Our patrol crews watch borders, fires and floods from open country, where there is no runway.
We fly, service and repair the aircraft ourselves, and want a design for a small unmanned fixed-wing reconnaissance aircraft with electric drive.

1. Volume: 120 a year.
2. It carries a stabilised camera payload of up to 1.35 kg. The cameras look from 15° above the horizon ahead to 100° below it, and at least 120° to each side of straight down, and follow a target at 200°/s.
3. It flies for 4 hours at about 65 km/h. Our chargers and cell stock are for 21.6 V lithium-ion packs.
4. Take-off mass is 9 kg.
5. Span is at most 3.0 m and length at most 1.65 m, propeller included. Nothing longer than 2.2 m goes into the vehicle.
6. It starts from our catapult, whose shuttle pushes with up to 900 N through a cross bar of 8 mm diameter.
7. It comes down on rough ground without fixed equipment, with the cameras fit for the next flight. It must still come down safely if the main supply fails in the air.
8. It works in rain, from sites up to 3,000 m above sea level.
9. In the field, a crew with hand tools can change the camera payload without undoing a cable, and can change the parts that landings damage most. Charging needs no dismantling.
10. The propeller's drive can be cut from outside by hand.
11. Price aim: 12,000 dollars each without cameras and ground station, with tooling spread over the first year's aircraft.
12. The maker is a usual light-aircraft firm. It has or buys in machining, sheet metal, casting, composite lay-up, plastic moulding and forming, printing, joinery, welding, coating and electronics assembly.

The designer's answer:

**What launch, gusts and landing ask**

1. **Working mass.** My sum of pieces and leads comes to about 9.9 kg, over the 9 kg asked for. I size the structure for 9.9 kg, a weight of 97 N. The catapult then gives 900 / 97 = 9.3 g. I take gusts at 4 g with a factor of 1.5, and the parachute's opening at 600 N on either bridle leg.

2. **Coming down.** A belly landing at about 14.5 m/s brings in ½ × 9.9 × 14.5² = 1,040 J, and the camera ball reaches 66 mm below the axis where the hull reaches 59. A parachute at about 5 m/s leaves 124 J. I choose the parachute, with an airbag. I estimate the stop at 14 to 24 g, still to be drop-tested.

**Keeping the nose free for the cameras**

3. **Pusher propeller.** A tractor propeller would turn in front of the cameras. The 300 mm propeller sits at the tail, with folding blades.

4. **V-tail.** Two whole-moving panels need two servos and two shafts. A conventional tail needs a third surface. The panels stand up, clear of the launcher.

5. **Landing on its back.** The bridle hangs from the keel bar that also carries the launch hook, so one 14 × 8 mm bar of 7075-T6 takes both loads. The airbag leaves through the roof. The price is that the tail panels point at the ground, so the filled bag must be 420 mm deep.

**A wing that fits the vehicle**

6. **Area.** A span of 2.7 m with chords from 240 to 180 mm gives 0.627 m². At 65 km/h the lift coefficient is 97 / (200 Pa × 0.627) = 0.77. The tips come off 1.0 m out, so the longest piece is 2.0 m.

7. **Spar.** At 4 g one side lifts 194 N. Less 30 N of wing weight, 164 N acts about 0.61 m out: 100 N m. An 18 × 18 × 1.4 mm tube has a section modulus of 478 mm³, so it sees 209 MPa, and 314 at ultimate.
   - 6061-T6 of this size breaks near 310 MPa.
   - A 20 × 20 × 2 tube of 6061-T6 holds, but adds about 250 g.
   - Carbon is lighter and dearer.
   - 7075-T6, with a yield of about 455 MPa, does it. It is anodised against damp wood.

8. **Skins.** Composite lay-up would be lightest, but every shell costs hours of hand work. The price aim decides for 0.8 mm plywood on laser-cut ribs for the centre wing and vacuum-formed ASA for body and tips. Much of the excess mass comes from this choice, so it can't stand: see mass in the check below.

**A body that opens for packs, bag and parachute**

9. **Shells.** The body is 118 mm high, for packs of 70 × 58 mm. Its shells part at a ridge along each side, and the flat sides have 3° of draft, so each leaves a simple forming tool. Injection tools for a 685 mm hull can't be paid back at 120 a year.

10. **Frames.** Aluminium frames are laser-cut. Slots and tenons of the battery floor place the four frames beside the packs. At launch the 3 kg of packs push with 3 × 9.3 × 9.81 = 274 N on the stop frame.

11. **The boom's root.** Here the longerons turn in by 3.2°, so they are cut. The roof ahead is a removable fairing, and the belly behind is the parachute hatch. At 24 g the tail bends this place with an estimated 85 N m. A resin-printed splice ring with gussets and sills joins the two open sections.

12. **Hatch.** A servo-driven hook holds it, and a spring of 48 N pushes on a 25.5 mm crank: 1.2 N m to throw it open. A backup cell feeds latch and blower if the packs fail.

**Torque at each axis**

13. **Camera head.** A yoke rolls and the ball tilts in it, both driven directly, so there is no gear play to blur the picture. To reach 200°/s in 0.1 s:
   - Roll needs 0.93 kg × 0.05² × 35 = 0.08 N m; the motor gives 0.25.
   - Tilt needs 0.64 × 0.04² × 35 = 0.04 N m; the motor gives 0.1. Seal friction comes on top.
   - At 24 g, ball and yoke weigh 220 N. I take 300 N, 89 mm ahead of the front bearing. With the bearings 44.5 mm apart, that gives 900 N in front (rating 2,450) and 600 at the rear (1,040).

14. **Flying surfaces**, at 25 m/s:
   - Aileron: 0.3 × 383 Pa × 0.315 × 0.05² = 0.09 N m; the servo gives 0.3.
   - Tail panel: its shaft lies at 26% of the chord, near the centre of lift. About 10 N shifted by 10 mm is 0.1 N m; the servo gives 0.3. An M2.5 screw, tightened to 0.35 N m, clamps the lever on the shaft's shoulders with about 700 N. At an assumed friction of 0.15 and a radius of 2.4 mm that holds 0.25 N m, and the shaft's flats take what goes beyond.

15. **Propeller.** 0.7 N m at 9,700 rpm is 710 W. With an estimated thrust of 23 N against 6.5 N of drag, it climbs (23 − 6.5) × 18 / 97 = 3 m/s.

**Bought parts and leads**

16. Motors, servos, bearings, seals, encoders, cameras, radios, packs, parachute, airbag and blower are bought.

17. The leads of packs and motor follow the right wall, and most signal leads the left. The ball's leads pass through the hollow roll shaft and tilt axles. Payload, wing and fairing each have a plug, and the payload's mates as it slides home.

**Making**

- Body shells, hatch and tip skins: vacuum-formed ASA, routed or drilled where they need openings.
- Frames: laser-cut 6061-T6. Deck, floor and camera cradle: folded 5052-H32.
- Ribs and stringers: laser-cut plywood with notches that space them.
- Small fairings, splice ring and ball: resin prints, which need no tool.
- Gimbal shafts and housings: turned, with each pair of related seats cut in one chucking where possible.
- Yoke and propeller hub: milled.

**Assembly**

1. Join floor, frames, deck and boards; add keel bar, longerons and splice ring; bond on the hull.
2. Add airbag box and blower.
3. Build the tail on its frames, then fit tail hull, hatch, parachute, tail roof, panels and pan.
4. Screw on the front roof; bond louvres and wing saddles.
5. Build the payload on the bench and slide it in.
6. Fit airbag and packs, then wing, fairing and tips.
7. Fit the propeller, then the master plug, and the arming plug last.

**Service**

- Payload: eight screws from outside.
- Tip: one M3 screw.
- Tail panel: four screws of the tail pan, then the lever's M2.5 screw, which goes back with fresh thread lock.
- Wing: three fairing screws, two M5 bolts, the plugs and a hose coupling.

**Check against the brief**

1. Volume: the processes suit 120 a year; capacity is to be tested.
2. Payload: strength and balance at 1.35 kg are to be tested. View met: 20° up to 115° down, 135° to each side of straight down. Following speed: drives rated at 240°/s, to be tested with the seals.
3. Endurance: missed by the sum that follows, and still to be tested. The 756 Wh allow 189 W for 4 h. With an assumed 27 W for electronics and a drive efficiency of 60%, that needs a glide ratio near 18; at 15 I expect about 3.4 h. At 9 kg that becomes 3.7 h; propeller and motor must then be matched to cruise for a drive efficiency of at least 66%, at some cost in climb. That alone drains the packs in 4 h, so drag must fall too, to a glide ratio near 17, which keeps a tenth of the charge for climb and reserve. Voltage met: 21.6 V.
4. Mass: missed, about 9.9 kg. Wing skins and body shells, about 1.2 kg, must go over to composite lay-up, which saves 0.6 kg at best and whose hand work raises the price; spar, frames and printed parts other than the splice ring must lose the rest, at least 0.3 kg, and both savings have to be worked out. Over the film aerial in the front roof the lay-up must be glass, as carbon would screen it. The launch then rises to 900 / 88 = 10.2 g, and the proof load with it.
5. Size met: span 2.70 m; length 1.38 m, or 1.48 with blades folded; longest piece 2.0 m.
6. Catapult: the hook's throat takes the 8 mm bar, and its 4 mm pin alone would see 900 / 12.6 = 72 MPa. The 900 N are to be tested: deck and floor need a proof load.
7. Landing and loss of supply: to be tested. At 24 g the boom's root has little in hand at its worst corners, and that load is an estimate: the stress there must be worked out again from the measured stop, and the splice ring's gussets and sills thickened if it comes out higher. Floor and frames also need a proof load at the parachute's 600 N.
8. Rain and altitude: to be tested. At 3,000 m the air has 0.74 of its density at sea level. The lift coefficient at 65 km/h becomes 0.77 / 0.74 = 1.04, so the margin to the stall must be worked out, and cruise and launch made faster if it is short. The parachute sinks at about 5.8 m/s, which leaves 124 / 0.74 = 168 J; the airbag's stop must be worked out for that too. A membrane vents the ball, whose shell and cap would otherwise be parted by 230 N at 3,000 m.
9. Field changes met for payload, tips, wing, propeller and tail panels. The panels point at the ground in a landing, and a hard touch bends the 6 mm shaft as well, so panel and shaft come out together once the pan and the lever's screw are off. Retaining compound between lever and shaft would prevent that, so the screw alone clamps them; a test must show that the lever gets no play. Bonded hulls still need a workshop. Charging met, by an outside socket. Changing packs takes the wing off.
10. Drive cut-off met: the arming plug pulls out by hand.
11. Price: not costed; a costing against the 12,000 dollars, with tooling spread over 120 aircraft, is due before release. Laser-cut frames and ribs, and the aluminium spar serve it; the lay-up of skins and shells works against it.
12. Maker met: every process under Making is among those that the firm has or buys in, and so is the lay-up.

**Open points**

The model below doesn't contain these yet, and both hold up its release:
- the lighter skins, shells, spar, frames and printed parts
- the drive matched to cruise, and the lower drag

design.py (build123d, millimetres) builds the pieces and their assembly, and ends with product, the parts list, where each made piece names the folder of its shop programs. Its other words: bodies: what moves as one, the first standing still; joins: how the copies of a body hold; joints: a tree, each at 0 in the pose drawn; stops: copies that meet at the end of a range; loops: pins that close a linkage; followers: pushed along until they touch; springs: their two ends; cables: drawn only; order: each copy with the way it comes from, and how far; show: about six seconds of the product at work; stands: false if it is held, hung or bolted down; yearly: how many are made in a year; spec: the ratings, loads, sizes and flows of such a product; drives: what moves each axis; tools: tool points with their payload; balances: it walks, flies, swims or balances. Part 1 of 6:

FILE: design.py
"""Electric mini reconnaissance aircraft: camera ball, shoulder wing, V-tail and pusher propeller.

x runs forward from 0 at the front of the ball, y toward the left wing, z up from the fuselage's axis.
"""
import functools
import math

from build123d import *


AXIS_HEIGHT = 112  # the lower blade's tip is the lowest point
BOND, FILLER = 0.1, 0.18  # glue line, and that on the free side of a formed shell
TRIM = FILLER / 2  # a trimmed edge stops this short, and a painted flat side stands this proud

NOSE_X, JOINT_X, END_X = -165, -850, -1354
RADIUS, END_SCALE = 59, 0.5
RIDGE_Y, RIDGE_Z = 57, 18
CHINE_Y, CHINE_Z = 55.5, -12
SHELL = 1.2
LINING = SHELL + BOND  # from the outside to what is bonded within
BAND, BEAD, STRIP, LAP_DOWN, LAP_UP = 8, 1.3, 1.2, 11, 10  # longeron between hull and roof
SHOULDER = [(NOSE_X, 1), (-159, 0.985), (-153, 0.93), (-148, 0.84), (-144.5, 0.72), (-142.5, 0.56)]  # x, scale
SHOULDER_SPIGOT, PAINT_FILM = 14, 0.04
NECK_HOLE, SLEEVE_WALL, SLEEVE_X = 48, 2.5, -156  # the sleeve catches the roll housing's snubber
SHOULDER_SCREW_X, FRAME_SCREW_X, SPLICE_SCREW_X = -174, -208, -840
ROOF_SCREWS = [(-526, 52), (-526, 128), (-413, 40), (-413, 140)]  # x, angle
EDGE_SCREW_X, EDGE_ANGLES, SIDE_SCREW_Z = -238, (26, 154), 3
HULL_CLIPS, ROOF_CLIPS = [(x, angle) for angle in (195, 345) for x in (-230, -268, -314)], [(-228, 90), (-285, 90)]  # screws that hold the harness
CHARGE_AT, CHARGE_THREAD, STATIC_X, STATIC_D = (-224, -3), 12, -812, 3  # charging socket on the left, static port in the belly
DIAGONALS, SQUARE = (45, 135, 225, 315), (0, 90, 180, 270)
RADIO_SCREW_X, RADIO_ANGLE = (-232, -272), 140
WHIP_X, WHIP_HEIGHT, WHIP_HOLE = -248, 102, 6.5
DOME_X, DOME_SIZE, DOME_TOP = (-756, -804), (40, 26), 65.5
LOUVRE_X, LOUVRE_Z, SLATS = (-315, -237), (-12, 22), 5
VENT_X, VENT_Z, VENT_D = (-304, -290, -276, -262, -248), -2, 9  # air holes behind the louvres
BAFFLE_X, BAFFLE_Z, BAFFLE_Y, BAFFLE_WALL = (-312, -240), (-10, 5), 48.5, 2  # it turns spray from the air holes down the wall
DRAIN_X, DRAIN_D = (-222, -745, -772, -826), 3  # in the belly
KEEL_DRAIN_X, KEEL_DRAIN_ANGLE = (-530, -618), 10  # the middle bays drain at their rear, on both sides of the keel bar
ARMING_X, ARMING_PITCH, ARMING_HOLE = -402, 9, 5  # the master plug lies opposite
TRAY_X, TRAY_WIDTH, TRAY_Z = (-505, -240), 54, -61
LUG_X, LUG_T, LUG_HOLES, LUG_TAP = (-364, -325), 8, (-9, -17), 7
HOOK_X, HOOK_T, HOOK_HOLES, HOOK_PIN_AT, HOOK_PIN = -546, 8, (-7.5, -23.5), -15.5, (4, 12)
HOOK_FOOT, HOOK_THROAT, HOOK_TIP = (31, 12), (4.5, 6.2), [(-52, -24.7), (-48, -28.7)]  # from the keel bar; the throat takes an 8 mm shuttle bar
LUG_SCREW_X = [x + d for x in LUG_X for d in LUG_HOLES]
HOOK_SCREW_X = [HOOK_X + d for d in HOOK_HOLES]
LID_X, LID_SIZE, LID_CORNER = -449, (160, 64), 8  # airbag lid
MAGNET_X, MAGNET_Z, MAGNET = [LID_X + k * (LID_SIZE[0] / 2 - 7) for k in (-1, 1)], 54, (3, 2)  # 5 N in all, a quarter of what the blower pushes
RISER_X, RISER_HOLE = (-608, -520), (6, 9)  # a bridle hangs the aircraft on its back, 9 degrees nose down; hole and countersink
HATCH_X, HATCH_RIM = (-214.5, -17.5), -28  # parachute opening, in the boom's axes
HATCH_GAP, HATCH_BOW = (1, 2), 180  # at each end; the front is an arc in plan, so that its corners swing clear
PARACHUTE_AFT, PARACHUTE_R = -1062, 180  # the bag ends on an arc about the hinge
RELEASE, RELEASE_AT = (40, 12, 8), (-905, 22, -42)  # the link between bridle and riser frees the canopy at touchdown; it is packed in the bag's front
WAY_X, WAY_Z, WAY = (-1050, -884), -17.8, (13, 5.6, 0.8)  # cable ways beside the bag: height in the boom's axes; width, depth, wall
PAN_X, PAN_SCREW_X, PAN_ANGLES = (-495, -247.5), (-1106, -1338), (230, 310)  # opening for servos and motor
BOOM_LENGTH, BOOM_GAP = 503.5, (0.2, 1.6)  # the cone's shells; the joint of roof and of hull
INLET_X, INLET_D, SKID_MOUTH = (-1259, -1276, -1293), 14, (-1255, -1172)  # the skid rams cooling air to the motor
SKID_X, SKID_WIDTH, SKID_Z = (-1348, -1100), 28, -47

NOSE_FRAME_X, NOSE_FRAME_T, NOSE_FRAME_TAP = -211, 6, 8
PIN_HOLE, NOSE_SINK = 3.03, 6.9  # for the 3 mm pins of payload and hatch; for the deck's screws
PAYLOAD_BORE, PAYLOAD_PIN, PAYLOAD_PIN_AT = 90, (3, 12), (48, 200)  # payload flange: a spigot, a pin (radius, angle), and four M3 from outside
# The payload plugs itself in: pin and spigot guide it before the contacts meet
PLUG_Z, PLUG_NOSE, PLUG_SCREW_Y, SOCKET_SPACER = -13, 4.7, 17.5, 11
CARRIER, CARRIER_SCREW_Y, CARRIER_TAP = (8, 3), 38.4, 7.5  # the bar across the payload plate that holds the plug
# It balances at x = -585, 20% of the chord and 10% ahead of the neutral point; for a lighter camera the trim block goes behind the packs, which is worth 8 mm
BAY_FRAME_X, WING_FRAME_X, ANCHOR_FRAME_X, STOP_FRAME_X, TAIL_FRAME_X, MOTOR_WALL_X = -350, -537, -625, -759, -1070, -1352
FRAME_T, HEAVY_FRAME_T = 2, 3
CABLE_SLOT, TAIL_SLOT = (45.5, -7, 11, 26), (33, -5)  # y, z, width, height
KEEL_X, KEEL_WIDTH, KEEL_T, KEEL_Z, KEEL_TAP = (ANCHOR_FRAME_X + HEAVY_FRAME_T, -326), 14, 8, -57.3, 8
DECK_Z, DECK_WIDTH, DECK_T, DECK_EARS, DECK_DROP, DECK_SCREW = -32, 82, 1, (8, 20), 21, (14, -48)
FLOOR_Z, FLOOR_WIDTH, FLOOR_T, FLOOR_LIP = -40, 72.4, 0.8, 10
FLOOR_WINDOWS, FLOOR_WINDOW, TENON_Y, TENON = (-378, -440, -512, -562, -602, -650, -692, -734), (34, 50), 24, 10  # a key reaches the keel's screws through them
RING_X, RING_WALL = (-864, -832), 3
# The splice ring joins two open sections: its gussets lead the tail roof's thrust into the longerons, and its sills the belly's pull past the hatch's corners
GUSSET, GUSSET_AXIS, GUSSET_WALLS = [(-786, 42), (-786, 32), (-794, 22), (RING_X[1], -26)], 35, (2.4, 4.8)  # outline as seen along an axis so far from upright; thickness under the fairing, and with the longeron
SILL, SILL_END, SILL_ROOT, SILL_RAMP = 3, WAY_X[1] + 0.5, (10, 9), (4, 0.7)  # thickness; aft end; length and depth of its root; the leads' ramp ends so far ahead of the cable way, and so thick
RING_RELIEF = (12, 3.5, 1.2)  # no glue where the longerons' corners meet the hull's joint: length, height, depth
PACK, PACK_X, PACK_SOCKET, PACK_PLAY = (188, 70, 58), (-469, -658), (16, 18, 9), 3  # a wrapped pack is within 1 mm of its size
PAD_WIDTH, PAD_SQUEEZE, PAD_LENGTHS, FRAME_PAD_Y = 12, 0.6, (60, 40, 20), 22  # sponge strips keep the front pack off the metal; lengths at the hoop's top and legs, and at the wing frame
STRAP_X, HOOP_X, HOOP_WIDTH, TRIM_BLOCK = (-595, -720), -377, 24, 25  # straps hold the rear pack; hoop and wing frame the front one, and the trim block
GIMBAL_DRIVER_X, VIDEO_RADIO_X, POWER_BOARD_X = -244, -296, -288
UNIT_SCREWS, UNIT_FLANGE, CLINCH_HOLE = [(x, y) for x in (-14, 14) for y in (-26, 26)], (60, 1.5), 4.2
POWER_BOARD, POWER_HOLES = (84, 88), [(x, y) for x in (-38, 38) for y in (-36, 36)]
PILOT_BOARD, PILOT_HOLES, PILOT_Z = (64, 56), [(x, y) for x in (-28, 28) for y in (-24, 24)], -11
POWER_PLUGS = {"front pack": (-23, -32), "rear pack": (-12, -32), "motor": (11, -32), "charge": (-37, -25), "master": (-10, -10), "cell": (25, -20), "gimbal": (36, 4),
               "autopilot": (-25, 38.5), "servos": (-7, 37.5), "blower": (8, 38.5), "video": (18, 38.5), "command": (28, 38.5)}
PILOT_PLUGS = {"servos": (-14, -22), "wing": (3, -21.5), "power": (14, 23.5), "aerial 1": (-3, 23.5), "aerial 2": (-16, 23.5), "air data": (17.5, -23.5), "radios": (-27, 11),
               "motor": (-25, -0.5), "latch": (-25, -4.1), "left tail": (-25, -7.7), "right tail": (-25, -11.3)}
BOARD_T, BOARD_CORNER, BOARD_HOLE, STANDOFF, POST = 1.6, 3, 3.2, 8, 30
HEAVY_PLUGS, XT60_PIN, XT60 = ("front pack", "rear pack", "motor"), (3.6, 4.5), (8.2, 15.6, 24, 28)  # a mated XT60 pair: its pins' place and diameter; thickness, width, height, and height over its solder cups
RADIO_CASE, RADIO_AHEAD = (54, 24, 10), 12  # the command radio hangs ahead of its screws, clear of the motor's plug
HOOD_X, HOOD_Z, HOOD_WIDTH, HOOD_T, HOOD_TAB = -786, 18.2, 70, 0.8, (44, 10)  # a roof over the autopilot's plugs
FAIRING_SOCKET_AT = (-780, 0, 49)
PACK_VOLTS, MOTOR_AMPS, MOTOR_KV = 21.6, 42, 500  # at 18 m/s the propeller takes 39 A at 9,700 rpm and gives 23 N; the controller limits the current
BLOWER_Z, BLOWER_BORE, BLOWER_HOLES = 33, 37.4, [(-16, 16), (16, 16)]  # 40 mm fan, holes 32 apart; its screws stay above the packs
AIRBAG, AIRBAG_Z, INLET_Z = (134, 58), 23.2, (24.5, 46.5)  # folded to 240 cm3
# Filled, the bag is a wedge that spreads aft over the wing. Its face lies level under the hanging aircraft, centred on the plumb line through the centre of mass,
# and 300 below the tail's tips. Two flaps open above the blower's pressure and shut again, so a landing at 4.7 m/s ends on the bag with the tail in the air.
AIRBAG_FILLED, AIRBAG_FACE_X, HANG, AIRBAG_VENT = (800, 300, 420), -500, 9, 80
BOX_WIDTH, BOX_STEP = 68, (-518, 41.5)  # the box steps up over the pack's socket and the wing's dowels
BOX_DRAIN, BOX_SPOUT_Y = 4, 39  # a square spout at each rear corner leads rain from the lid's gap past the pack
CONTROLLER_X, CONTROLLER_Z, CONTROLLER = -1215, 22, (56, 26, 12)  # it hangs under the tail's roof, so the pan carries no lead

TRAILING_X, WING_Z, CHORD, TIP_CHORD = -778, 31, 240, 180
KINK_Y, HALF_SPAN, SKIN = 1000, 1350, 0.8
TRAILING_RISE, TRAILING_BEND = 10, 20  # slope of the upper face; radius where it lands on the lower
NOSE_UNDER = [(0, 20, 28), (1, 4, 62)]  # flat, radius, angle
NOSE_OVER = [(0, 8, 50), (1, 36, 28), (1, 185, 12), (1, 500, TRAILING_RISE)]
SPAR_X, SPAR, SPAR_WALL = 175, 18, 1.4  # wing axes: from the trailing edge and the underside
JOINER, JOINER_WALL, JOINER_GRIP, JOINER_SCREW_Y = 15, 2, 100, 950
RIB_T, HEAVY_RIB_T, RIB_END = 3, 6, 16
RIB_Y, SERVO_RIB_Y, TIP_RIB_Y = (115, 228, 341, 454), (643, 765), (1110, 1230)
DUCT, TIP_TUBE = (156, 12, 8), (88, 8.5, 8)  # x, z, diameter
STRINGER, UPPER_STRINGER_X, LOWER_STRINGER_X = 5, (148, 120, 90), (120, 70)  # half-lapped with the ribs, which they space
EDGE_LAP_X, EDGE_TONGUE = 230, 0.8  # the leading edge reaches under both skins
DOWEL_Y, DOWEL, DOWEL_X, RAIL, RAIL_NOSE = 27, (6, 60), 190, (10, 14), (227, 11.4)  # two dowels; the rails' widths and their square nose
WING_BOLT, BOLT_SLEEVE = (28, 42), [(4.5, 0, 0.2), (4.5, 2.5), (6, 2.5, 0.2), (6, 3.3)]  # two M5 bolts
SLEEVE_BORE, BOLT_RECESS, SADDLE_INSERT = 6.4, 12.5, (7, 8, 10, 1)  # each bolt floats 0.7; the insert's diameter and length, and those of its flange
DOWEL_SLOT = (7.4, 6.2)  # the left dowel alone places the wing sideways
ROOT_SCREW_X, ROOT_SCREW_Y, SCOOP_SCREW_X, WING_SOCKET_X = (199, 208), 66, 138, 56
LEAD_HOLE = (WING_SOCKET_X + 16, 0, 10)  # under the fairing
AILERON_Y, HINGE_X, AILERON_GAP = (570, 885), 50, 1
FENCE_Y, FENCE, FENCE_T = (605, 852), (44, 13), 3
HORN_Y, HORN_T, HORN_SLOT = 631, 2, (34, 47)
ROD_SLOT = (90, 7)  # its front end and width
SLOT_DRAIN = (62, HORN_Y, 5)  # x, y, diameter; under the slot, just ahead of the cove strip
PITOT_Y, PITOT_Z, PITOT_HOLE_X = 361, -4, 220
HOSE_Y, HOSE_HOLE, COUPLING_AT = 295, (76, 16, 6), (52, 16)  # the pitot hose crosses the spar, and leaves under the fairing
HINGE_BUSH, PIN_FIT = 3.5, 2.03  # outside of the ailerons' bushes; bore for the 2 mm pins of hinges and pushrods
TIP_SKID = (81, 140, 9)  # from, to, depth
FAIRING_EDGE = [(-538, 42), (-546, 32.5), (-562, 23), (-582, 15.5), (-605, 13.5), (-640, 19.5), (-680, 30), (-730, 41), (-784, 48)]
FAIRING_CORNER = 5.2
SCOOP_X, SCOOP_WIDTH, SCOOP_TOP, SCOOP_DRAIN = (-668, -640, -596), 44, 66, (12, 58.5)

# Servos and pushrods
SERVO_CASE, SERVO_AXIS, SERVO_DEPTH, SERVO_EARS = (30, 10, 35), 7.5, 27, (-25.5, 10.5)
ARM, ARM_Z, ARM_T, PUSHROD = 8, 12, 2, 68
WING_SERVO_Z = 6.5
SERVO_COVER, SERVO_COVER_AT = (60, 60), (HINGE_X + PUSHROD + 7.5, 649)

# Tail: each panel moves as a whole
TAIL_X, TAIL_ANGLE, TAIL_ROOT, TAIL_TIP = -1160, 45, 60, 353
TAIL_LEAD, TAIL_SKIN, TAIL_SLOPE = 30, 0.6, 4
TAIL_NOSE = [(0, 2, 60), (1, 16, 20), (1, 130, 10 + TAIL_SLOPE)]
TAIL_RIB_AT = (TAIL_ROOT, 150, 250)
TAIL_SHAFT, TAIL_SHAFT_END, TAIL_SHAFT_TAP, TAIL_FLATS = 6, 256, 9, 4
LEVER, LEVER_AT, BRACKET_T, BRACKET_SCREW = 11, 25, 4, (14, 10)
BOSS_BORE, BOSS_SPIGOT, BOSS_HOLE = 8, 12, 12.5

# Propeller
PROP_X, PROP_D, PROP_ANGLE, BLADE_FOLD = -1364, 300, 42, 92
HUB, BLADE_PIN_R, BLADE_ROOT = (76, 15, 12), 31, 8  # 8 mm blade roots on 3 mm bolts
MOTOR_D, MOTOR_LENGTH, MOTOR_SCREW_R, MOTOR_SHAFT, MOTOR_COLLAR = 42, 50, 12.5, 5, 8
NUT_SEAT, SHAFT_END = (11, 2), 27  # a nut clamps the hub against the shaft's shoulder
MOTOR_VENT, GUARD_X, GUARD_Z, GUARD_WIDTH = (19.5, 7, 24), (-1340, -1262), 22.5, 12  # radius, width, half angle; the phase leads' duct
BLADE = [(40, 7, 5, 20), (54, 10, 3.5, 32), (70, 18, 3, 30), (88, 24, 2.8, 25), (106, 25, 2.4, 21), (124, 19, 1.9, 18), (139, 10, 1.4, 16), (PROP_D / 2, 2, 0.8, 15)]  # radius, chord, thickness, pitch angle
CAMBER = 0.04  # of the chord

# Parachute hatch
HATCH_PIN_X, HATCH_PIN_Z, HINGE_PIN, KNUCKLE, MIDDLE_KNUCKLE = -1063, -50.5, (3, 30), 7, 14
HATCH_SWING, BUFFER_X = 178, -1160  # the air lays it back onto a rubber buffer
LATCH_Z, KEEPER_R, KEEPER_PIN, LATCH_T, LATCH_RAMP = -34.5, 12, (3, 24), 2, 3
HORN_R, HORN_LEAN, HORN_NOSE = 25.5, 3, 3  # the crank on which the ejector pushes
EJECTOR_Z, EJECTOR_STROKE = -28.5, 16
SPRING_D, SPRING_WIRE, SPRING_COILS, SPRING_FREE, SPRING_FITTED = 9, 1.1, 24, 72, 34  # 48 N shut, 28 N at the stop

# Camera ball
BALL_D, BALL_WALL, BALL_FLAT, BALL_SEAM = 132, 2, 62, 40
BALL_X, ROLL, TILT = -BALL_D / 2, 20, 10
YOKE_R, YOKE_Y, YOKE_T, YOKE_WIDTH, YOKE_TIP, YOKE_BACK = 67.5, 63, 6, 18, 9, 74
YOKE_SCREWS = [(y, z) for y in (-12.5, 12.5) for z in (-5, 5)]
YOKE_PILOT, YOKE_GROOVE, AXLE_D, AXLE_FLATS = 11, 3, 10, 7
CAP_SEAT = (14, 1.5)  # a recess in each arm, twice as wide as the axle's slot, takes the pivot cap's spigot
PIVOT_SOCKET, PIVOT_SOCKET_HOLE = (7.3, 19.3), 4.5  # from and to, behind the tilt axis; the ball plugs itself in as it slides home
# A collar opposite the tilt motor balances the head: it slides to trim the roll, and turns to trim the tilt
COLLAR_R, COLLAR_LOBE, COLLAR_T, COLLAR_AT, COLLAR_ANGLE = (21.55, 24, 31), 150, 10, 43, 240
WINDOWS, WINDOW_X = {"day": (-14.5, 0, 32), "thermal": (16.5, 0, 26), "pointer": (0, 27, 9)}, 55.5  # y, z, diameter
CHEEK_Y, CRADLE_Z, CRADLE_T, CRADLE_LENGTH = 35, 18, 2, 56
CHEEK_SCREW_R, POLE_SCREW_R, READER_R, READER_ANGLES = 23, 17.5, 16.3, (-20, 20)
CAMERA_SCREW_X, POINTER_SCREWS = (-18, 6), [(21, -10), (21, 10)]
DAMPER_R, DAMPER_LENGTH, SNUBBER = 40, 15, (42, 7, 15)  # the snubber's diameter, from, to
COVER_SCREW_R, COVER_TAP, COVER_HOLE, SET_SCREW_AT = 27, 6.5, 12, 26.5
TILT_STOP_R, TILT_STOP_AT, TILT_STOP_HOLE = 15, 47.7, (4.1, 52.6, 57.2)  # diameter, from, to
GASKET_D, GASKET_T, GASKET_RECESS = 39.4, 1, 0.8
BREATHER, BREATHER_HOLE, BREATHER_SEAT = (7.6, 0.3), 3, (12, 63)  # a membrane in the ball's back evens the pressure; its seat's diameter, and distance from the centre
CABLE_HOLE, CABLE_HOLE_AT, AXLE_BORE = 3.5, 65.3, (5, 67)
BUSH_HOLE, COVER_BUSH_AT, CHEEK_BUSH, CRADLE_BUSH_X = 5, [(20, 180), (20, 60)], (-14, -12), -24  # where leads pass through sheet

# Turned pieces: radius, length along the axis, chamfer. Roll pieces count aft from the yoke's back, tilt pieces outward from the ball's centre
ROLL_SHAFT = [(5.48, -2, 0.3), (5.48, 0), (17, 0, 0.3), (17, 5, 0.3), (11, 5), (11, 11.5, 0.3), (10.005, 11.5), (10.005, 18.3, 0.4), (8.48, 18.3), (8.48, 50.5, 0.3), (6.8, 50.5), (6.8, 52), (7.5, 52),
              (7.5, 57, 0.6), (6.005, 57), (6.005, 62.4, 0.4)]
ROLL_SHAFT_BORE = [(4, -2, 0.5), (4, 62.4, 0.5)]
ROLL_HOUSING = [(18.5, 6, 0.5), (18.5, 19), (29, 19, 1), (29, 44), (44.5, 44, 0.3), (44.5, 47, 0.3), (29, 47), (29, 57, 0.3)]
ROLL_HOUSING_BORE = [(14, 6, 0.4), (14, 10.5), (13.3, 10.5), (13.3, 11.5), (16.01, 11.5), (16.01, 22, 0.4), (24, 22), (24, 34), (25.025, 34), (25.025, 57, 0.4)]
ROTOR_HUB = [(11.5, 18.5, 0.2), (11.5, 23), (14, 23, 0.3), (14, 32), (12.985, 32), (12.985, 47, 0.4)]
ROTOR_HUB_BORE = [(8.5, 18.5, 0.3), (8.5, 47, 0.3)]
ROLL_COVER = [(25, 55, 0.3), (25, 57), (30, 57, 0.3), (30, 59, 0.3), (13, 59), (13, 65, 0.5)]
ROLL_COVER_BORE = [(23.4, 55, 0.2), (23.4, 57), (10.51, 57, 0.4), (10.51, 63), (COVER_HOLE / 2, 63), (COVER_HOLE / 2, 65)]
PAYLOAD_PLATE = [(51, 62, 0.4), (51, 65, 0.3), (PAYLOAD_BORE / 2 - 0.1, 65), (PAYLOAD_BORE / 2 - 0.1, 70.8, 0.6)]
PAYLOAD_PLATE_BORE = [(32.5, 62, 0.4), (32.5, 64, 0.3), (36, 64), (36, 70.8, 0.4)]
TILT_HOUSING = [(26, 35, 0.3), (26, 41, 0.3), (21.5, 41), (21.5, 59, 0.5), (12, 59), (12, 62, 0.4)]
TILT_HOUSING_BORE = [(20.025, 35, 0.4), (20.025, 48), (19.2, 48), (19.2, 52.6), (7.51, 52.6, 0.4), (7.51, 58), (7, 58), (7, 61.3), (5.3, 61.3), (5.3, 62)]
TILT_AXLE = [(8.485, 38, 0.4), (8.485, 50), (9.5, 50), (9.5, 52, 0.3), (5.8, 52), (5.8, 54), (4.99, 54), (4.99, 68.8, 0.3), (2.3, 68.8), (2.3, 70.3), (3, 70.3), (3, 75, 0.7)]
PIVOT_CAP, PIVOT_CAP_BORE = [(6.96, 67.7, 0.2), (6.96, 69), (10, 69, 0.3), (10, 75, 2.5)], 10.1
PIVOT_THREAD, SPANNER_R, SPANNER_HOLE, POLE_SEAT, POLE_TAP = 6, 5.5, (2, 3), 59, 7.5
# The roll motor lies between its bearings, which are 44.5 apart: 300 N on the ball puts 0.9 kN on the front one (static rating 2.45) and 0.6 on the rear one (1.04)
FRONT_BEARING, REAR_BEARING, WAVE_WASHER = (20, 32, 7), (12, 21, 5), (20.6, 17.4, 1)
ROLL_BEARING_AT, ROLL_SEAL_AT, ROLL_STACK_AT, ROLL_RING_AT, COVER_AT, DAMPER_AT = (11.5, 57), 6.5, 34, 47, 57, 47
TILT_BEARING_AT, TILT_SEAL_AT, TILT_STACK_AT, TILT_RING_AT = 54, 58.3, 40, 41

# The parachute's ejector, counted aft from the tail frame's front
EJECTOR_TUBE = [(8, -1.5, 0.3), (8, 0, 0.2), (6.5, 0), (6.5, 61.5, 0.5)]
EJECTOR_BORES = [(10.2, 26), (9.4, 59.5)]  # diameter, to
EJECTOR_CAP, EJECTOR_CAP_BORE = [(6.5, -2.5, 0.3), (6.5, -1.5), (5.07, -1.5), (5.07, 3.5, 0.3)], 8.2
PLUNGER_AT = (3.5 + EJECTOR_STROKE, EJECTOR_BORES[1][1] - SPRING_FITTED)  # the two faces of its head


def sin(angle):
    return math.sin(math.radians(angle))


def cos(angle):
    return math.cos(math.radians(angle))


def polar(r, angle):
    return r * cos(angle), r * sin(angle)


def seat(at, way, toward=None):
    """A place at a point, with its z along way."""
    return Plane(at, x_dir=toward, z_dir=way).location


def slab(x=(-1400, 300), y=(-1400, 1400), z=(-200, 400)):
    """All that lies between these limits."""
    (x0, x1), (y0, y1), (z0, z1) = sorted(x), sorted(y), sorted(z)
    return Solid.make_box(x1 - x0, y1 - y0, z1 - z0, Plane((x0, y0, z0)))


def peg(place, d, start, end):
    """A cylinder along the z of a place."""
    return place * Solid.make_cylinder(d / 2, end - start, Plane.XY.offset(start))


def chamfered(points):
    """A closed outline with the chamfers of its corners drawn in."""
    out = []
    for before, here, after in zip(points[-1:] + points, points, points[1:] + points[:1]):
        if len(here) == 2:
            out.append(here)
            continue
        for other in (before, after):
            step = here[2] / math.dist(here[:2], other[:2])
            out.append((here[0] + (other[0] - here[0]) * step, here[1] + (other[1] - here[1]) * step))
    return out


def turned(outside, bore=0):
    """A body of revolution about z; bore is a profile or a diameter."""
    inside = bore if isinstance(bore, list) else [(bore / 2, outside[0][1]), (bore / 2, outside[-1][1])]
    with BuildPart() as piece:
        with BuildSketch(Plane.XZ):
            Polygon(*chamfered(outside + inside[::-1]), align=None)
        revolve(axis=Axis.Z)
    return piece.part


def ring(outer, inner, start, end):
    return turned([(outer / 2, start), (outer / 2, end)], inner)


# ---------------------------------------------------------------- fuselage shapes

def taper(x):
    """The section's scale at x."""
    return 1 - (1 - END_SCALE) * max(JOINT_X - x, 0) / (JOINT_X - END_X)


def section(scale=1.0, inset=0.0):
    """The fuselage's section: arched roof, two flat sides with 3 degrees of draft, round belly."""
    ridge = (RIDGE_Y * scale - 1.02 * inset, RIDGE_Z * scale - 0.2 * inset)
    chine = (CHINE_Y * scale - inset, CHINE_Z * scale + 0.1 * inset)
    top = RADIUS * scale - inset
    with BuildSketch() as sketch:
        with BuildLine():
            Line(chine, ridge)
            ThreePointArc(ridge, (0, top), (-ridge[0], ridge[1]))
            Line((-ridge[0], ridge[1]), (-chine[0], chine[1]))
            ThreePointArc((-chine[0], chine[1]), (0, -top), chine)
        make_face()
    return sketch.face()


def station(x, inset=0.0):
    return Plane.YZ.offset(x) * section(taper(x), inset)


@functools.cache
def tube(inset=0.0, aft=JOINT_X, fore=NOSE_X):
    """The parallel part of the fuselage, solid."""
    return Solid.extrude(Plane.YZ.offset(aft) * section(1, inset), (fore - aft, 0, 0))


@functools.cache
def cone(inset=0.0, aft=END_X - 6, fore=JOINT_X):
    """The tail cone, solid."""
    return Solid.make_loft([station(x, inset).outer_wire() for x in (aft, fore)], ruled=True)


def on_skin(x, angle, inset=0.0):
    """A place on roof or belly with its z outward; the angle counts from the left side over the top."""
    y, z, top = (RIDGE_Y, RIDGE_Z, RADIUS) if sin(angle) > 0 else (CHINE_Y, CHINE_Z, -RADIUS)
    centre = (top**2 - y**2 - z**2) / (2 * (top - z))
    out_y, out_z = polar(abs(top - centre) * taper(x) - inset, angle)
    return seat((x, out_y, centre * taper(x) + out_z), (0, cos(angle), sin(angle)), (1, 0, 0))


def on_ridge(x, side):
    return seat((x, side * RIDGE_Y, RIDGE_Z), (0, side, 0), (1, 0, 0))


def on_side(x, z, side):
    y = CHINE_Y + (RIDGE_Y - CHINE_Y) * (z - CHINE_Z) / (RIDGE_Z - CHINE_Z)
    return seat((x, side * y, z), (0, side * (RIDGE_Z - CHINE_Z), CHINE_Y - RIDGE_Y), (1, 0, 0))


def side_wall(x, z, inset):
    """How far out the cone's flat side lies."""
    return CHINE_Y * taper(x) + (RIDGE_Y - CHINE_Y) * (z - CHINE_Z * taper(x)) / (RIDGE_Z - CHINE_Z) - 1.01 * inset


def longeron_section(scale):
    """About the ridge: a band between the shells, its bead, and a flange behind each shell."""
    to_ridge = Pos(-RIDGE_Y * scale, -RIDGE_Z * scale)
    lap_up = LAP_UP if scale == 1 else LAP_UP - 2
    with BuildSketch() as flanges:
        add(to_ridge * section(scale, LINING))
        with Locations((0, -LAP_DOWN)):
            Rectangle(30, LAP_DOWN + lap_up, align=(Align.CENTER, Align.MIN), mode=Mode.INTERSECT)
    with BuildSketch() as sketch:
        add(to_ridge * section(scale))
        Rectangle(30, BAND - 2 * BOND, mode=Mode.INTERSECT)
        add(flanges.sketch)
        add(to_ridge * section(scale, LINING + STRIP), mode=Mode.SUBTRACT)
        with Locations((-0.5, 0)):
            Circle(BEAD)
    return sketch.face()


def longeron_room(scale=1.0, depth=LINING + STRIP + BOND):
    """What a frame gives up to the two longerons."""
    with BuildSketch() as sketch:
        with Locations((0, RIDGE_Z * scale - LAP_DOWN - 0.3)):
            Rectangle(130, LAP_DOWN + LAP_UP + 0.6, align=(Align.CENTER, Align.MIN))
        add(section(scale, depth), mode=Mode.SUBTRACT)
    return sketch.sketch


def frame_outline(x):
    with BuildSketch() as sketch:
        add(section(taper(x), LINING))
        add(longeron_room() if x > JOINT_X else longeron_room(taper(x), LINING + STRIP + (0.15 if x == MOTOR_WALL_X else 0.65)), mode=Mode.SUBTRACT)
    return sketch.sketch


BOOM_PITCH = math.degrees(math.atan(RIDGE_Z * (1 - END_SCALE) / (JOINT_X - END_X)))
BOOM_YAW = math.degrees(math.atan(RIDGE_Y * (1 - END_SCALE) / (JOINT_X - END_X)))
BOOM = Pos(JOINT_X, 0, RIDGE_Z) * Rot(0, -BOOM_PITCH, 0)  # the plane of the cone's two ridges


def boom_longeron_place(side):
    """The right one is the left one, turned end for end."""
    start = BOOM * Pos(0, side * RIDGE_Y, 0) * Rot(0, 0, side * BOOM_YAW)
    return start if side > 0 else start * Pos(-BOOM_LENGTH - 0.5, 0, 0) * Rot(0, 0, 180)


def cable_way_place(side):
    """Its x runs forward along the cone's side, and its z toward that side."""
    ends = [Vector(x, side * side_wall(x, RIDGE_Z * taper(x) + WAY_Z, LINING), RIDGE_Z * taper(x) + WAY_Z) for x in WAY_X]
    along, up = ends[1] - ends[0], Vector(0, side * (RIDGE_Y - CHINE_Y), RIDGE_Z - CHINE_Z)
    return seat(ends[0], up.cross(along) * side, along)


def tail_place(side):
    """A tail panel's axes: x forward, z along its shaft from the fuselage's axis."""
    return Pos(TAIL_X, 0, 0) * Rot(-side * TAIL_ANGLE, 0, 0)


# ---------------------------------------------------------------- aerofoils

def trace(start, heading, steps, inset=0.0):
    """Flats and arcs (flat, radius, angle to the left), drawn inset to the left of the path."""
    at = Vector(*start) + Vector(-sin(heading), cos(heading)) * inset
    edges = []
    for flat, radius, angle in steps:
        if flat:
            edges.append(Edge.make_line(at, at + Vector(cos(heading), sin(heading)) * flat))
            at = edges[-1] @ 1
        if angle:
            arm = math.copysign(radius, angle) - inset
            centre = at + Vector(-sin(heading), cos(heading)) * arm
            half, full = (centre + Vector(sin(heading + turn), -cos(heading + turn)) * arm for turn in (angle / 2, angle))
            edges.append(Edge.make_three_point_arc(at, half, full))
            at, heading = full, heading + angle
    return edges


def reach(heading, steps):
    return trace((0, 0), heading, steps)[-1] @ 1


def skin_section(path, thickness, outside=0.0):
    """The section of a sheet whose outer face follows the path."""
    outer, inner = trace(*path, -outside), trace(*path, thickness)
    return Face(Wire([*outer, Edge.make_line(outer[-1] @ 1, inner[-1] @ 1), *inner, Edge.make_line(inner[0] @ 0, outer[0] @ 0)]))


def landing(at):
    """The steps that bring an upper face from this point down onto the lower skin and out to the trailing edge."""
    drop = TRAILING_BEND * (1 - cos(TRAILING_RISE))
    slope = (at.Y - 2 * SKIN - BOND - drop) / sin(TRAILING_RISE)
    return [(slope, TRAILING_BEND, -TRAILING_RISE), (at.X - slope * cos(TRAILING_RISE) - TRAILING_BEND * sin(TRAILING_RISE), 0, 0)]


NOSE_Z = reach(0, NOSE_UNDER).Y
LOWER = ((0, 0), 0, [(CHORD - reach(0, NOSE_UNDER).X, *NOSE_UNDER[0][1:]), NOSE_UNDER[1]])
UPPER = ((CHORD, NOSE_Z), 90, NOSE_OVER + landing(Vector(CHORD, NOSE_Z) + reach(90, NOSE_OVER)))
LOWER_SKIN = (*LOWER[:2], [LOWER[2][0], (NOSE_UNDER[1][0], 0, 0)])  # the centre panel's skins stop at the leading edge's strip
UPPER_SKIN = (tuple(trace(*UPPER)[0] @ 1)[:2], UPPER[1] + NOSE_OVER[0][2], UPPER[2][1:])
WING = Pos(TRAILING_X, 0, WING_Z)


def upper_point(x):
    """The point of the wing's upper face at x, and the face's normal there."""
    edge = next(e for e in trace(*UPPER) if (e @ 1).X <= x)
    low, high = 0.0, 1.0
    for _ in range(30):
        middle = (low + high) / 2
        low, high = (middle, high) if (edge @ middle).X > x else (low, middle)
    return (x, (edge @ low).Y), ((edge % low).Y, -(edge % low).X)


def on_wing(x, y):
    (_, z), (out_x, out_z) = upper_point(x)
    return seat((x, y, z), (out_x, 0, out_z), (out_z, 0, -out_x))


HINGE_Z = upper_point(HINGE_X)[0][1] * cos(TRAILING_RISE) / (1 + cos(TRAILING_RISE))
AILERON = ((0, 0), 0, [(HINGE_X, HINGE_Z, 180 + TRAILING_RISE)] + landing(Vector(HINGE_X - HINGE_Z * sin(TRAILING_RISE), HINGE_Z * (1 + cos(TRAILING_RISE)))))
COVE_X = HINGE_X + HINGE_Z + AILERON_GAP
ROD_Z = WING_SERVO_Z + ARM
SPAR_Z = SKIN + BOND + SPAR / 2
TAIL_STRAIGHT = (reach(90, TAIL_NOSE).Y - TAIL_SKIN - BOND / 2) / sin(TAIL_SLOPE)
TAIL_TRAIL = TAIL_LEAD + reach(90, TAIL_NOSE).X - TAIL_STRAIGHT * cos(TAIL_SLOPE)
TAIL = ((TAIL_TRAIL, -TAIL_SKIN - BOND / 2), -TAIL_SLOPE,
        [(TAIL_STRAIGHT, *TAIL_NOSE[2][1:]), (1, *TAIL_NOSE[1][1:]), (1, TAIL_NOSE[0][1], 2 * TAIL_NOSE[0][2]), *TAIL_NOSE[1:], (TAIL_STRAIGHT, 0, 0)])
CHORD_ANGLE = math.degrees(math.atan((NOSE_Z - SKIN) / CHORD))
CHORD_PLANE = Pos(0, SKIN) * Rot(0, 0, CHORD_ANGLE)  # through both edges, in the section
TIP = WING * Pos(0, 0, SKIN) * Rot(0, -CHORD_ANGLE, 0)


def filled(edges, aft=None):
    """The face inside a run of edges, cut off square at aft."""
    if aft is not None:
        edges = [piece for edge in edges if edge.bounding_box().max.X > aft
                 for piece in (edge.split(Plane.YZ.offset(aft), Keep.TOP).edges() if edge.bounding_box().min.X < aft else [edge])]
    run = Wire(edges)
    return Face(Wire([*run.edges(), Edge.make_line(run @ 1, run @ 0)]))


@functools.cache
def aerofoil(inset=0.0):
    return filled(trace(*LOWER, inset) + trace(*UPPER, inset), RIB_END if inset > 0 else None)


def spanwise(face, y0, y1):
    """A section drawn out along the span."""
    return Solid.extrude(Plane.XZ.offset(-y0) * face, (0, y1 - y0, 0))


def narrowed(face, y):
    """A section of the centre panel, brought to the tip's chord at y, about the chord's plane."""
    scale = 1 - (1 - TIP_CHORD / CHORD) * (abs(y) - KINK_Y) / (HALF_SPAN - KINK_Y)
    return (CHORD_PLANE.inverse() * face).transform_geometry(Matrix([[scale, 0, 0, 0], [0, 1, 0, 0], [0, 0, 1, 0], [0, 0, 0, 1]]))


def tip_loft(face, y0, y1):
    return Solid.make_loft([(Plane.XZ.offset(-y) * narrowed(face, y)).outer_wire() for y in (y0, y1)], ruled=True)


@functools.cache
def wing_root(clearance=BOND):
    """The wing where it crosses the fuselage, solid."""
    return WING * spanwise(aerofoil(-clearance), -80, 80)


# ---------------------------------------------------------------- fuselage pieces

def payload_screws(inset=0.0):
    return [on_skin(FRAME_SCREW_X, a, inset) for a in DIAGONALS]


def frame_screws(inset=0.0):
    """One in each side and one on top."""
    return [*(on_side(FRAME_SCREW_X, SIDE_SCREW_Z, side) * Pos(0, 0, -inset) for side in (1, -1)), on_skin(FRAME_SCREW_X, 90, inset)]


def hull_holes():
    """Place and diameter of each drilled hole."""
    return ([(place, 2.9) for place in (*(on_skin(SHOULDER_SCREW_X, a) for a in DIAGONALS[2:]), *frame_screws()[:2], *(on_skin(*clip) for clip in HULL_CLIPS))]
            + [(place, 3.4) for place in (*payload_screws()[2:], *(on_skin(x, 270) for x in LUG_SCREW_X))]
            + [(on_side(x, VENT_Z, side), VENT_D) for x in VENT_X for side in (1, -1)] + [(on_skin(x - 2, 270), 14) for x in RISER_X]
            + [(on_side(*CHARGE_AT, 1), CHARGE_THREAD + 0.2), (on_skin(STATIC_X, 270), STATIC_D + BOND)] + [(on_skin(x, 270), DRAIN_D) for x in DRAIN_X]
            + [(on_skin(x, 270 + side * KEEL_DRAIN_ANGLE), DRAIN_D) for x in KEEL_DRAIN_X for side in (1, -1)])


def roof_holes():
    small = [*((SHOULDER_SCREW_X, a) for a in DIAGONALS[:2]), (FRAME_SCREW_X, 90), *((x, RADIO_ANGLE) for x in RADIO_SCREW_X), *ROOF_SCREWS, *ROOF_CLIPS]
    return ([(on_skin(*at), 2.9) for at in small] + [(place, 3.4) for place in payload_screws()[:2]]
            + [(on_skin(EDGE_SCREW_X, a), 2.4) for a in EDGE_ANGLES] + [(on_skin(WHIP_X, 90), WHIP_HOLE)])


def fairing_holes():
    return [(on_skin(SPLICE_SCREW_X, 90), 3.4)] + [(on_skin(x, 90), 6) for x in DOME_X]


def pan_screws(inset=0.0):
    """Two at the front of the tail pan and two at its rear, square to the cone."""
    lean = math.degrees(math.atan(RADIUS * (1 - END_SCALE) / (JOINT_X - END_X)))
    return [on_skin(x, a) * Rot(0, -lean, 0) * Pos(0, 0, -inset) for x in PAN_SCREW_X for a in PAN_ANGLES]


def tail_pan_holes():
    return [(BOOM.inverse() * place, 2.9) for place in pan_screws()] + [(BOOM.inverse() * on_skin(x, 270), INLET_D) for x in INLET_X]


def tail_roof_holes():
    return [(BOOM.inverse() * tail_place(side) * Pos(0, 0, RADIUS * taper(TAIL_X)), BOSS_HOLE) for side in (1, -1)]


def drilled(holes):
    return [peg(place, d, -5, 3) for place, d in holes]


def hook_opening():
    """The hook's foot passes through the hull, and is sealed in."""
    with BuildSketch() as sketch:
        with Locations((HOOK_X - HOOK_FOOT[0] / 2, 0)):
            RectangleRounded(HOOK_FOOT[0] + 2.4, HOOK_T + 0.6, 1.6)
    return sketch.face()


def make_front_hull():
    with BuildPart() as hull:
        add(tube(0, JOINT_X, NOSE_X - TRIM))
        add(tube(SHELL), mode=Mode.SUBTRACT)
        split(bisect_by=Plane.XY.offset(RIDGE_Z - BAND / 2), keep=Keep.BOTTOM)
        extrude(hook_opening(), amount=-RADIUS - 1, mode=Mode.SUBTRACT)
        add(drilled(hull_holes()), mode=Mode.SUBTRACT)
    return hull.part

def roof_shell(aft, fore):
    with BuildPart() as roof:
        add(tube(0, aft, fore))
        add(tube(SHELL, aft, fore), mode=Mode.SUBTRACT)
        split(bisect_by=Plane.XY.offset(RIDGE_Z + BAND / 2))
    return roof.part


def lid_outline(gap=0.0):
    with BuildSketch() as sketch:
        with Locations((LID_X, 0)):
            RectangleRounded(LID_SIZE[0] - 2 * gap, LID_SIZE[1] - 2 * gap, LID_CORNER - gap)
    return sketch.face()


def make_front_roof():
    with BuildPart() as roof:
        add(roof_shell(TRAILING_X + CHORD + 0.3, NOSE_X - TRIM))
        extrude(lid_outline(), amount=RADIUS + 5, mode=Mode.SUBTRACT)
        add(drilled(roof_holes()), mode=Mode.SUBTRACT)
    return roof.part


def fairing_cutaway():
    """In plan, what the left wing takes from the fairing."""
    (front, _), (back, _) = FAIRING_EDGE[0], FAIRING_EDGE[-1]
    with BuildSketch() as sketch:
        with BuildLine():
            for k in range(0, len(FAIRING_EDGE) - 2, 2):
                ThreePointArc(FAIRING_EDGE[k:k + 3])
            Polyline(FAIRING_EDGE[-1], (back, 80), (front + 12, 80), (front + 12, FAIRING_EDGE[0][1] + 18), FAIRING_EDGE[0])
        make_face()
        fillet(sketch.vertices().group_by(Axis.X)[0].sort_by(Axis.Y)[0], FAIRING_CORNER)
    return sketch.face()


def make_wing_fairing():
    with BuildPart() as fairing:
        add(roof_shell(JOINT_X, TRAILING_X + CHORD))
        for cutaway in (fairing_cutaway(), fairing_cutaway().mirror(Plane.XZ)):
            extrude(cutaway, amount=RADIUS + 5, dir=(0, 0, 1), mode=Mode.SUBTRACT)
        add(drilled(fairing_holes()), mode=Mode.SUBTRACT)
    return fairing.part


def cone_shell(x, z):
    """A part of the cone's wall, in the boom's axes."""
    with BuildPart() as shell:
        add(BOOM.inverse() * cone())
        add(BOOM.inverse() * cone(SHELL), mode=Mode.SUBTRACT)
        add(slab(x=x, z=z), mode=Mode.INTERSECT)
    return shell.part


def boom_core():
    """What the cone's shells are formed over, in the boom's axes."""
    fore = JOINT_X + 20
    ends = [Plane.YZ.offset(x) * section(1 - (1 - END_SCALE) * (JOINT_X - x) / (JOINT_X - END_X), SHELL) for x in (END_X - 20, fore)]
    return BOOM.inverse() * Solid.make_loft([end.outer_wire() for end in ends], ruled=True)


def hatch_plan(aft, fore):
    """Hatch or opening from below, in the boom's axes."""
    with BuildSketch() as sketch:
        with Locations((fore - HATCH_BOW, 0)):
            Circle(HATCH_BOW)
        with Locations((aft, 0)):
            Rectangle(fore - aft, 140, align=(Align.MIN, Align.CENTER), mode=Mode.INTERSECT)
    return sketch.face()


def make_tail_hull():
    with BuildPart() as hull:
        add(cone_shell((-BOOM_LENGTH, -BOOM_GAP[1]), (-100, -BAND / 2)))
        add(slab(x=PAN_X, z=(-100, HATCH_RIM)), mode=Mode.SUBTRACT)
        extrude(Pos(0, 0, HATCH_RIM) * hatch_plan(*HATCH_X), amount=-70, mode=Mode.SUBTRACT)
    return hull.part


def make_tail_pan():
    with BuildPart() as pan:
        add(cone_shell((PAN_X[0] + 0.5, PAN_X[1] - 0.5), (-100, HATCH_RIM - 0.3)))
        add(drilled(tail_pan_holes()), mode=Mode.SUBTRACT)
    return pan.part


def pan_seat(aft, length, thickness, screws):
    """An arch that is bonded across one end of the pan's opening, with two inserts."""
    with BuildPart() as arch:
        add(cone(LINING, aft, aft + length))
        add(cone(LINING + thickness, aft, aft + length), mode=Mode.SUBTRACT)
        add([peg(place, 8, -5.5, -1.5) for place in screws])
        add(BOOM * slab(z=(-100, HATCH_RIM + 7)), mode=Mode.INTERSECT)
        add([peg(place, 3.5, -7, 1) for place in screws], mode=Mode.SUBTRACT)
    return arch.part


def make_front_pan_seat():
    return pan_seat(PAN_SCREW_X[0] - 6, 21, 4, pan_screws(LINING)[:2])


def make_rear_pan_seat():
    return pan_seat(MOTOR_WALL_X + HEAVY_FRAME_T + 0.5, 21, 2.9, pan_screws(LINING)[2:])


def make_tail_roof():
    with BuildPart() as roof:
        add(cone_shell((-BOOM_LENGTH, -BOOM_GAP[0]), (BAND / 2, 100)))
        add(drilled(tail_roof_holes()), mode=Mode.SUBTRACT)
    return roof.part


def make_parachute_hatch():
    ends = HATCH_X[0] + HATCH_GAP[0], HATCH_X[1] - HATCH_GAP[1]
    with BuildPart() as hatch:
        add(cone_shell(HATCH_X, (-100, HATCH_RIM - 0.3)))
        extrude(hatch_plan(*ends), amount=-100, mode=Mode.INTERSECT)
    return hatch.part


def make_cable_way():
    width, depth, wall = WAY
    with BuildPart() as duct:
        with BuildSketch(Plane.YZ):
            Rectangle(width, depth, align=(Align.CENTER, Align.MAX))
            Rectangle(width - 2 * wall, depth - wall, align=(Align.CENTER, Align.MAX), mode=Mode.SUBTRACT)
        extrude(amount=WAY_X[1] - WAY_X[0])
    return duct.part


def longeron_holes(side):
    """Place and diameter of each hole, about the ridge."""
    through = [(SPLICE_SCREW_X, 3.4), *((ARMING_X + k * ARMING_PITCH / 2, ARMING_HOLE) for k in (-1, 1))]
    edge = Pos(0, -side * RIDGE_Y, -RIDGE_Z) * on_skin(EDGE_SCREW_X, EDGE_ANGLES[side < 0])
    return [(seat((x, side * BEAD, 0), (0, side, 0)), d) for x, d in through] + [(edge, 1.7)]


def longeron(side, scale, aft, fore, holes=()):
    with BuildPart() as bar:
        outline = Plane.YZ.offset(aft) * longeron_section(scale)
        extrude(outline if side > 0 else outline.mirror(Plane.XZ), amount=fore - aft, dir=(1, 0, 0))
        for place, d in holes:
            add(peg(place, d, -7, 1), mode=Mode.SUBTRACT)
    return bar.part


def make_left_longeron():
    return longeron(1, 1, JOINT_X, NOSE_X, longeron_holes(1))


def make_right_longeron():
    return longeron(-1, 1, JOINT_X, NOSE_X, longeron_holes(-1))


def make_tail_longeron():
    return longeron(1, END_SCALE, -BOOM_LENGTH, -0.5)


def make_nose_shoulder():
    with BuildPart() as nose:
        loft([Plane.YZ.offset(x) * section(scale) for x, scale in SHOULDER])
        extrude(station(NOSE_X, LINING), amount=-SHOULDER_SPIGOT)
        room = [(NOSE_X - 1, 0.945), *((x - 2, scale - 0.05) for x, scale in SHOULDER[1:])]
        loft([Plane.YZ.offset(x) * section(scale) for x, scale in room], mode=Mode.SUBTRACT)
        extrude(Plane.YZ.offset(room[0][0]) * section(room[0][1]), amount=-SHOULDER_SPIGOT, mode=Mode.SUBTRACT)
        extrude(Plane.YZ.offset(NOSE_X) * longeron_room(1, 5), amount=-SHOULDER_SPIGOT, dir=(1, 0, 0), mode=Mode.SUBTRACT)
        add([peg(on_skin(SHOULDER_SCREW_X, a), 8, -8, -2) for a in DIAGONALS])
        add([peg(on_skin(SHOULDER_SCREW_X, a), 3.55, -9, 0) for a in DIAGONALS], mode=Mode.SUBTRACT)
        with BuildSketch(Plane.YZ.offset(SLEEVE_X)):
            Circle(NECK_HOLE / 2 + SLEEVE_WALL)
            with PolarLocations(NECK_HOLE / 2, 4, 45):
                Rectangle(8, 1.5, align=(Align.MIN, Align.CENTER))
        extrude(amount=SHOULDER[-1][0] - 1 - SLEEVE_X)
        add(peg(Plane.YZ.location, NECK_HOLE, NOSE_X, 0), mode=Mode.SUBTRACT)
    return nose.part


def deck_screws():
    return [(side * DECK_SCREW[0], DECK_SCREW[1]) for side in (1, -1)]


def in_nose_frame(places):
    return [Plane.YZ.offset(NOSE_FRAME_X).location.inverse() * place for place in places]


def make_nose_frame():
    with BuildPart() as frame:
        with BuildSketch():
            add(frame_outline(NOSE_FRAME_X))
            Circle(PAYLOAD_BORE / 2, mode=Mode.SUBTRACT)
            for start in (56, 102):  # lightening
                SlotArc(Edge.make_circle(51.5, start_angle=start, end_angle=start + 22), 6, mode=Mode.SUBTRACT)
        extrude(amount=NOSE_FRAME_T)
        with Locations(polar(*PAYLOAD_PIN_AT)):
            Hole(PIN_HOLE / 2)
        with Locations(*((y, z, NOSE_FRAME_T) for y, z in deck_screws())):
            CounterSinkHole(1.7, NOSE_SINK / 2, counter_sink_angle=90)
        add([peg(place, 2.5, -NOSE_FRAME_TAP, 1) for place in in_nose_frame(frame_screws(LINING))], mode=Mode.SUBTRACT)
        add([peg(place, 3.2, -15, 1) for place in in_nose_frame(payload_screws(LINING))], mode=Mode.SUBTRACT)
    return frame.part


def frame_blank(x):
    """A frame beside the packs: a cable slot at each side and a notch over the keel bar."""
    y, z, width, height = CABLE_SLOT
    with BuildSketch() as sketch:
        add(frame_outline(x))
        with Locations((y, z), (-y, z)):
            SlotOverall(height, width, rotation=90, mode=Mode.SUBTRACT)
        if KEEL_X[0] < x < KEEL_X[1]:
            with Locations((0, KEEL_Z + KEEL_T + BOND)):
                Rectangle(KEEL_WIDTH + 0.4, 10, align=(Align.CENTER, Align.MAX), mode=Mode.SUBTRACT)
    return sketch.sketch


def mortises():
    """In the end frames, for the floor's tenons."""
    with BuildSketch() as sketch:
        with Locations(*((side * TENON_Y, FLOOR_Z - FLOOR_T - BOND) for side in (1, -1))):
            Rectangle(TENON + 2 * BOND, 3 * FLOOR_T, align=(Align.CENTER, Align.MIN))
    return sketch.sketch


def airbag_inlet(grow=0.0):
    """As much of the blower's bore as the airbag's box covers."""
    low, high = INLET_Z
    with BuildSketch() as sketch:
        with Locations((0, BLOWER_Z)):
            Circle(BLOWER_BORE / 2 + grow)
        with Locations((0, (low + high) / 2)):
            Rectangle(60, high - low + 2 * grow, mode=Mode.INTERSECT)
    return sketch.face()


def make_bay_frame():
    with BuildPart() as frame:
        with BuildSketch():
            add(frame_blank(BAY_FRAME_X))
            add(airbag_inlet(), mode=Mode.SUBTRACT)
            add(mortises(), mode=Mode.SUBTRACT)
            with Locations((-21, -12), (21, -12)):
                RectangleRounded(26, 44, 6, mode=Mode.SUBTRACT)
            with Locations(*deck_screws()):
                Circle(1.7, mode=Mode.SUBTRACT)
            with Locations((-34, 27), (34, 27)):
                Circle(9, mode=Mode.SUBTRACT)
        extrude(amount=HEAVY_FRAME_T)
        with Locations(*((y, BLOWER_Z + z) for y, z in BLOWER_HOLES)):
            Hole(1.5)
    return frame.part


def pack_frame_blank(x):
    """A frame through which the floor and the packs pass; two tabs stand in the floor's slots."""
    with BuildSketch() as sketch:
        add(frame_blank(x))
        with Locations((0, FLOOR_Z - FLOOR_T - BOND)):
            RectangleRounded(FLOOR_WIDTH + 2 * (FLOOR_T + BOND), FLOOR_T + BOND + PACK[2] + PACK_PLAY, 1.5, align=(Align.CENTER, Align.MIN), mode=Mode.SUBTRACT)
        with Locations(*((side * TENON_Y, FLOOR_Z - BOND) for side in (1, -1))):
            Rectangle(TENON, 2, align=(Align.CENTER, Align.MAX))
    return sketch.sketch


def make_wing_frame():
    with BuildPart() as frame:
        with BuildSketch():
            add(pack_frame_blank(WING_FRAME_X))
            with Locations((0, FLOOR_Z + PACK[2])):
                RectangleRounded(PACK_SOCKET[1] + 3, 2 * (PACK_SOCKET[2] + PACK_PLAY), 1.5, mode=Mode.SUBTRACT)
            with Locations((0, 43)):
                SlotOverall(34, 16, mode=Mode.SUBTRACT)
            with Locations((-DOWEL_Y, WING_Z + NOSE_Z)):
                SlotOverall(*DOWEL_SLOT, mode=Mode.SUBTRACT)
        extrude(amount=HEAVY_FRAME_T)
        with Locations((DOWEL_Y, WING_Z + NOSE_Z)):
            Hole(3.05)
    return frame.part


def make_anchor_frame():
    """Holds the keel bar's end against the parachute's pull; it is open above, for the packs."""
    with BuildPart() as frame:
        with BuildSketch():
            add(pack_frame_blank(ANCHOR_FRAME_X))
            with Locations((0, RIDGE_Z)):
                Rectangle(130, 60, align=(Align.CENTER, Align.MIN), mode=Mode.SUBTRACT)
                Rectangle(FLOOR_WIDTH + 2 * (FLOOR_T + BOND), 10, mode=Mode.SUBTRACT)
            with Locations((0, KEEL_Z + KEEL_T / 2)):
                Circle(2.1, mode=Mode.SUBTRACT)
        extrude(amount=HEAVY_FRAME_T)
    return frame.part


def make_stop_frame():
    """Takes the packs' thrust at launch, and carries the autopilot."""
    with BuildPart() as frame:
        with BuildSketch():
            add(frame_blank(STOP_FRAME_X))
            with Locations((0, RIDGE_Z)):
                Rectangle(130, 60, align=(Align.CENTER, Align.MIN), mode=Mode.SUBTRACT)
            add(mortises(), mode=Mode.SUBTRACT)
            with Locations((0, PILOT_Z)):
                RectangleRounded(42, 36, 8, mode=Mode.SUBTRACT)
            with Locations(*((y, PILOT_Z + z) for y, z in PILOT_HOLES)):
                Circle(1.7, mode=Mode.SUBTRACT)
        extrude(amount=FRAME_T)
    return frame.part
